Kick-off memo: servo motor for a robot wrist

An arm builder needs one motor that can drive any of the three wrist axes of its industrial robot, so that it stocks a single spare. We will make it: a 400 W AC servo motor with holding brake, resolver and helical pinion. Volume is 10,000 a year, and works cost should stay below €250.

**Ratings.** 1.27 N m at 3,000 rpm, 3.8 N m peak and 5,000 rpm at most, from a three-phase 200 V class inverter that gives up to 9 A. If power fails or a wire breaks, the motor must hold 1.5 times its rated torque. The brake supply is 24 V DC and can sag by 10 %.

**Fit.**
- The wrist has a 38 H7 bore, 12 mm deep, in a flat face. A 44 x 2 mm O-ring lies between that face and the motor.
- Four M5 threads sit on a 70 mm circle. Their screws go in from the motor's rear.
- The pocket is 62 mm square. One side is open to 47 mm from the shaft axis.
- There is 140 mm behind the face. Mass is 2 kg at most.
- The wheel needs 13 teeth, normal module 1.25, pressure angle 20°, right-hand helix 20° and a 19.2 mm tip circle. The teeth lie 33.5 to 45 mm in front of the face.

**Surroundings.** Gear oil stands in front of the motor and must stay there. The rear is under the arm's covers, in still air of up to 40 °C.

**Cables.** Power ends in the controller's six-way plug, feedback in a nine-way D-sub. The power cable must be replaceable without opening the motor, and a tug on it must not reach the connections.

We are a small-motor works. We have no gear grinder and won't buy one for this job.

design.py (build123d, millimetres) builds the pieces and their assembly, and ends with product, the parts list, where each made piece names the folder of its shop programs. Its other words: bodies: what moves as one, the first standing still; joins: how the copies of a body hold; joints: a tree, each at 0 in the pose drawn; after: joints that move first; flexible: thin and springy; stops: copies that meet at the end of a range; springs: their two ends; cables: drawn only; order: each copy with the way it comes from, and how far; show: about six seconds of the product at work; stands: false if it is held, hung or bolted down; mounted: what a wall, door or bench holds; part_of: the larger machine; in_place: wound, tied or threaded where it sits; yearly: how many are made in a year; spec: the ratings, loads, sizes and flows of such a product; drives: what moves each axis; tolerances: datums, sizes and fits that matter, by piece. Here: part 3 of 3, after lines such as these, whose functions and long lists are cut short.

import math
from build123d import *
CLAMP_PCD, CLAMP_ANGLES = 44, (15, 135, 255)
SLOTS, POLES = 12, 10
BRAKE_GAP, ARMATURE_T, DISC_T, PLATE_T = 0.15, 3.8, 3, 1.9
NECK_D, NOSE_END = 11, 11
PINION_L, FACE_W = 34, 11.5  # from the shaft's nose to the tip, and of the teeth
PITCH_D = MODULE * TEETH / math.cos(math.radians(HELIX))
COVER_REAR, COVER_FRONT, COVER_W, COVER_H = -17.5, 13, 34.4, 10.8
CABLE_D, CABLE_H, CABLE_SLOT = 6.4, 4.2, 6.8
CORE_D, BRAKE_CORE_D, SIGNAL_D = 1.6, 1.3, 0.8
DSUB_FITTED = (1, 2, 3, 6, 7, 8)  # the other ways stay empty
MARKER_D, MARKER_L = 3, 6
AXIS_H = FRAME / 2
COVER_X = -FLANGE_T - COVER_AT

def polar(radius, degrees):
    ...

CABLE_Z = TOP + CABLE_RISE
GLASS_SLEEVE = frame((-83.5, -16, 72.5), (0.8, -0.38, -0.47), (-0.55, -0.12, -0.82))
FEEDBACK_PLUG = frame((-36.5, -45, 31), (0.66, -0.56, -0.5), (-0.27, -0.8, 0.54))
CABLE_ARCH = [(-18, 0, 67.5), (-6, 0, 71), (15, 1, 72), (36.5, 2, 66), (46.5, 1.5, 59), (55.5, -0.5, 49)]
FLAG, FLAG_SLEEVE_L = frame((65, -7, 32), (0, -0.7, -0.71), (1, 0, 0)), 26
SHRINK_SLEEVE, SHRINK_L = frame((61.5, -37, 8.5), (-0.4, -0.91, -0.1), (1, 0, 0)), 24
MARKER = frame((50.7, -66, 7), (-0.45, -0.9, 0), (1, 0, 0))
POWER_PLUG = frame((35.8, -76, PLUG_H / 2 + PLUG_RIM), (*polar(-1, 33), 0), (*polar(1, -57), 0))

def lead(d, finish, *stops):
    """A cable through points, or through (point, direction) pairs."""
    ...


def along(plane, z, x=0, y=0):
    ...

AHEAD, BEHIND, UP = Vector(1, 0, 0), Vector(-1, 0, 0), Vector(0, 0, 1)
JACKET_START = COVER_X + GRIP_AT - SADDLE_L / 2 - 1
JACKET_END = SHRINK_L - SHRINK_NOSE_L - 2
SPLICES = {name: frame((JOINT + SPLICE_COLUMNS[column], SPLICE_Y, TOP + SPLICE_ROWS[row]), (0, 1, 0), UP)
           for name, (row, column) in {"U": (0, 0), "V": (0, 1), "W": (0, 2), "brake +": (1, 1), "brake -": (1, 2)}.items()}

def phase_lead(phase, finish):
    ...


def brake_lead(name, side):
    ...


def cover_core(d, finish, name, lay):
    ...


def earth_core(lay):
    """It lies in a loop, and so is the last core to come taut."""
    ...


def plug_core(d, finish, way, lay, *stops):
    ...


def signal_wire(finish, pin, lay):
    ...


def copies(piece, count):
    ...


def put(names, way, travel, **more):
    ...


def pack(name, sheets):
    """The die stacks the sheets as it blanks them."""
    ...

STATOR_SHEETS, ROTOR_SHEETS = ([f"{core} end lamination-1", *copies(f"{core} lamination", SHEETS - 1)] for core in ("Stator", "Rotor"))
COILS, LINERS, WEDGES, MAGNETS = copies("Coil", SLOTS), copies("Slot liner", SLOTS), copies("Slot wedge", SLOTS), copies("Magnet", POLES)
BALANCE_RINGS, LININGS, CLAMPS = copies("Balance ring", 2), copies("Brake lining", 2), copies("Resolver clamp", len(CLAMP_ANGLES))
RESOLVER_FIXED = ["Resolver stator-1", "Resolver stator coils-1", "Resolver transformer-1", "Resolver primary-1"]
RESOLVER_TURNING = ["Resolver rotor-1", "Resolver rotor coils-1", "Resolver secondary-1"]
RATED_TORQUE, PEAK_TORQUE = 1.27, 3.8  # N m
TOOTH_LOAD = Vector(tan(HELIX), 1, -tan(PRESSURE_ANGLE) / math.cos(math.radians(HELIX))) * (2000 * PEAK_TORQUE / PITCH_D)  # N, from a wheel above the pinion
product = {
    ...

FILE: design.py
    # Supply and signals come from the robot's controller, which holds the fuses and the overload trip, and whose stop circuit cuts both inverter and brake output.
    # Motor: inverter, 3 x 200 V, 2.7 A rated, 9 A peak; red, white and black cores of 0.5 mm2, spliced under the cover to the leads from pads U, V and W of the connection ring.
    # Earth: green core of 0.5 mm2 to the lug on the stator housing, whose seat and thread are left bare of anodising.
    # Brake: brake output, 24 V DC, 0.42 A; two yellow cores, spliced under the cover to the coil's leads. Without current the springs hold the shaft.
    # Resolver: measuring board, 7 V 10 kHz, 50 mA; sine on pins 1 and 6, cosine on 2 and 7, excitation on 3 and 8 of the D-sub.
    "cables": [
        lead(CABLE_D, "#252226 rubber", (Vector(JACKET_START, 0, CABLE_Z), AHEAD), (Vector(COVER_X + COVER_FRONT + 5, 0, CABLE_Z), AHEAD), *CABLE_ARCH,
             along(FLAG, 0), along(FLAG, FLAG_SLEEVE_L), along(SHRINK_SLEEVE, 0), along(SHRINK_SLEEVE, JACKET_END)),
        phase_lead("U", "red plastic"), phase_lead("V", "white plastic"), phase_lead("W", "black plastic"),
        brake_lead("brake +", 1), brake_lead("brake -", -1),
        cover_core(CORE_D, "red plastic", "U", 210), cover_core(CORE_D, "white plastic", "V", 270), cover_core(CORE_D, "black plastic", "W", 330),
        cover_core(BRAKE_CORE_D, "yellow plastic", "brake +", 90), cover_core(BRAKE_CORE_D, "yellow plastic", "brake -", 30),
        earth_core(150),
        plug_core(CORE_D, "red plastic", 0, 330), plug_core(CORE_D, "green plastic", 1, 150), plug_core(CORE_D, "white plastic", 2, 30, along(MARKER, 0), along(MARKER, MARKER_L)),
        plug_core(BRAKE_CORE_D, "yellow plastic", 3, 210), plug_core(CORE_D, "black plastic", 4, 90), plug_core(BRAKE_CORE_D, "yellow plastic", 5, 270),
        signal_wire("red plastic", 1, 150), signal_wire("black plastic", 6, 210), signal_wire("yellow plastic", 2, 90),
        signal_wire("blue plastic", 7, 270), signal_wire("red plastic", 3, 30), signal_wire("white plastic", 8, 330),
    ],
    "order": [
        pack("stator core", STATOR_SHEETS), pack("rotor core", ROTOR_SHEETS),
        {"group": "stator", "steps": [
            {"put": ["@stator core"]},
            put("Insulator-1", AHEAD, 10), put("Insulator-2", BEHIND, 10),
            put(LINERS, BEHIND, 55),
            {"put": COILS, "in_place": "wound"},
            put(WEDGES, BEHIND, 55),
            put("Connection ring-1", BEHIND, 10)]},
        {"group": "rotor", "steps": [
            {"put": ["Shaft-1"]},
            put(BALANCE_RINGS[0], BEHIND, 115), put("@rotor core", BEHIND, 115),
            *[put(magnet, (0, *polar(1, k * 360 / POLES)), 10) for k, magnet in enumerate(MAGNETS)],
            put(BALANCE_RINGS[1], BEHIND, 75),
            {"put": ["Magnet wrap-1"], "in_place": "wound"},
            put("Hub key-1", (0, 1, 0), 10), put("Brake hub-1", BEHIND, 70)]},
        {"group": "front end", "steps": [
            {"put": ["Front flange-1"]},
            put(["Front bearing outer ring-1", "Front bearing inner ring-1"], BEHIND, 20),
            put("Bearing retainer-1", BEHIND, 10), put(copies("Retainer screw", 3), BEHIND, 15),
            put("@rotor", BEHIND, 40), put("Circlip-1", AHEAD, 25), put("Shaft seal-1", AHEAD, 20), put("Pinion-1", AHEAD, 30)]},
        {"group": "disc", "steps": [{"put": ["Friction disc-1"]}, put(LININGS[0], BEHIND, 10), put(LININGS[1], AHEAD, 10)]},
        {"group": "brake", "steps": [
            {"put": ["Brake yoke-1"]},
            put("Yoke dowel-1", BEHIND, 10), put("Brake coil-1", AHEAD, 20), put(copies("Brake spring", 6), AHEAD, 20), put("Brake armature-1", AHEAD, 15),
            put(copies("Brake spacer", 3), AHEAD, 10),  # the armature's guides place them
            put("@disc", AHEAD, 10),  # a mandrel centres it until the springs clamp it
            put("Brake plate-1", AHEAD, 10), put(copies("Plate screw", 3), AHEAD, 20)]},
        {"group": "rear end", "steps": [
            {"put": ["Rear housing-1"]},
            put("Shim-1", AHEAD, 45), put("Wave washer-1", AHEAD, 45), put(["Rear bearing outer ring-1", "Rear bearing inner ring-1"], AHEAD, 45),
            put("@brake", AHEAD, 40),  # it shuts the bearing and its washers in
            put(copies("Yoke screw", 3), BEHIND, 25)]},
        {"group": "resolver", "steps": [{"put": ["Resolver can-1"]}, put(RESOLVER_FIXED + RESOLVER_TURNING, AHEAD, 20), put("Lead bush-1", UP, 10)]},
        {"put": ["Stator housing-1"]},
        put("@stator", BEHIND, 60), put("Window bush-1", UP, 10),
        put("@rear end", BEHIND, 15), put(copies("Tie screw", 4), BEHIND, 50),
        # A hollow anvil backs the rear bearing's inner ring through the lip. The pinion is turned until the hub finds the disc, and the ram then bears on pinion and flange.
        put("@front end", AHEAD, 125), put(copies("Flange screw", 4), AHEAD, 15),
        put("@resolver", BEHIND, 25), put("Resolver screw-1", BEHIND, 15),
        *[put(clamp, (0, *polar(1, a)), 15) for clamp, a in zip(CLAMPS, CLAMP_ANGLES)],
        put(copies("Clamp screw", 3), BEHIND, 25),
        put("Cover gasket-1", UP, 10), put("Cable saddle-1", UP, 10), put("Cable grommet-1", UP, 15),
        put("Earth lug-1", UP, 10), put("Earth washer-1", UP, 10), put("Earth screw-1", UP, 10), *[put(splice, UP, 15) for splice in copies("Splice", len(SPLICES))],
        put("Cable cover-1", UP, 20), put(copies("Cover screw", 2), UP, 20),
        put("Cable flag-1", FLAG.z_dir, 10), put("Shrink sleeve-1", SHRINK_SLEEVE.z_dir, 30), put("Core marker-1", MARKER.z_dir, 10),
        put(["Power plug-1", *copies("Power contact", 6)], POWER_PLUG.z_dir, 20),
        put("Glass sleeve-1", GLASS_SLEEVE.z_dir, 20), put(["Feedback plug shell-1", "Feedback plug insert-1", *copies("Feedback plug pin", len(DSUB_FITTED))], FEEDBACK_PLUG.z_dir, 20),
    ],
    "show": [
        {"move": {"brake release": BRAKE_GAP}, "seconds": 0.4},
        {"move": {"shaft": 720}, "seconds": 2.2},
        {"move": {"shaft": -360}, "seconds": 2.2},
        {"move": {"shaft": 0}, "seconds": 1},
        {"move": {"brake release": 0}, "seconds": 0.4},
    ],
    "spec": {"grams": 1700, "volts": 200, "watts": 400, "mates": [["Front flange-1", "PCD 70"]],
             "loads": [{"joint": "shaft", "newton_metres": PEAK_TORQUE},
                       {"on": "Pinion-1", "newtons": round(TOOTH_LOAD.length), "way": list(TOOTH_LOAD.normalized()), "at": [NOSE_END + PINION_L - FACE_W / 2, 0, AXIS_H + PITCH_D / 2]}]},
}
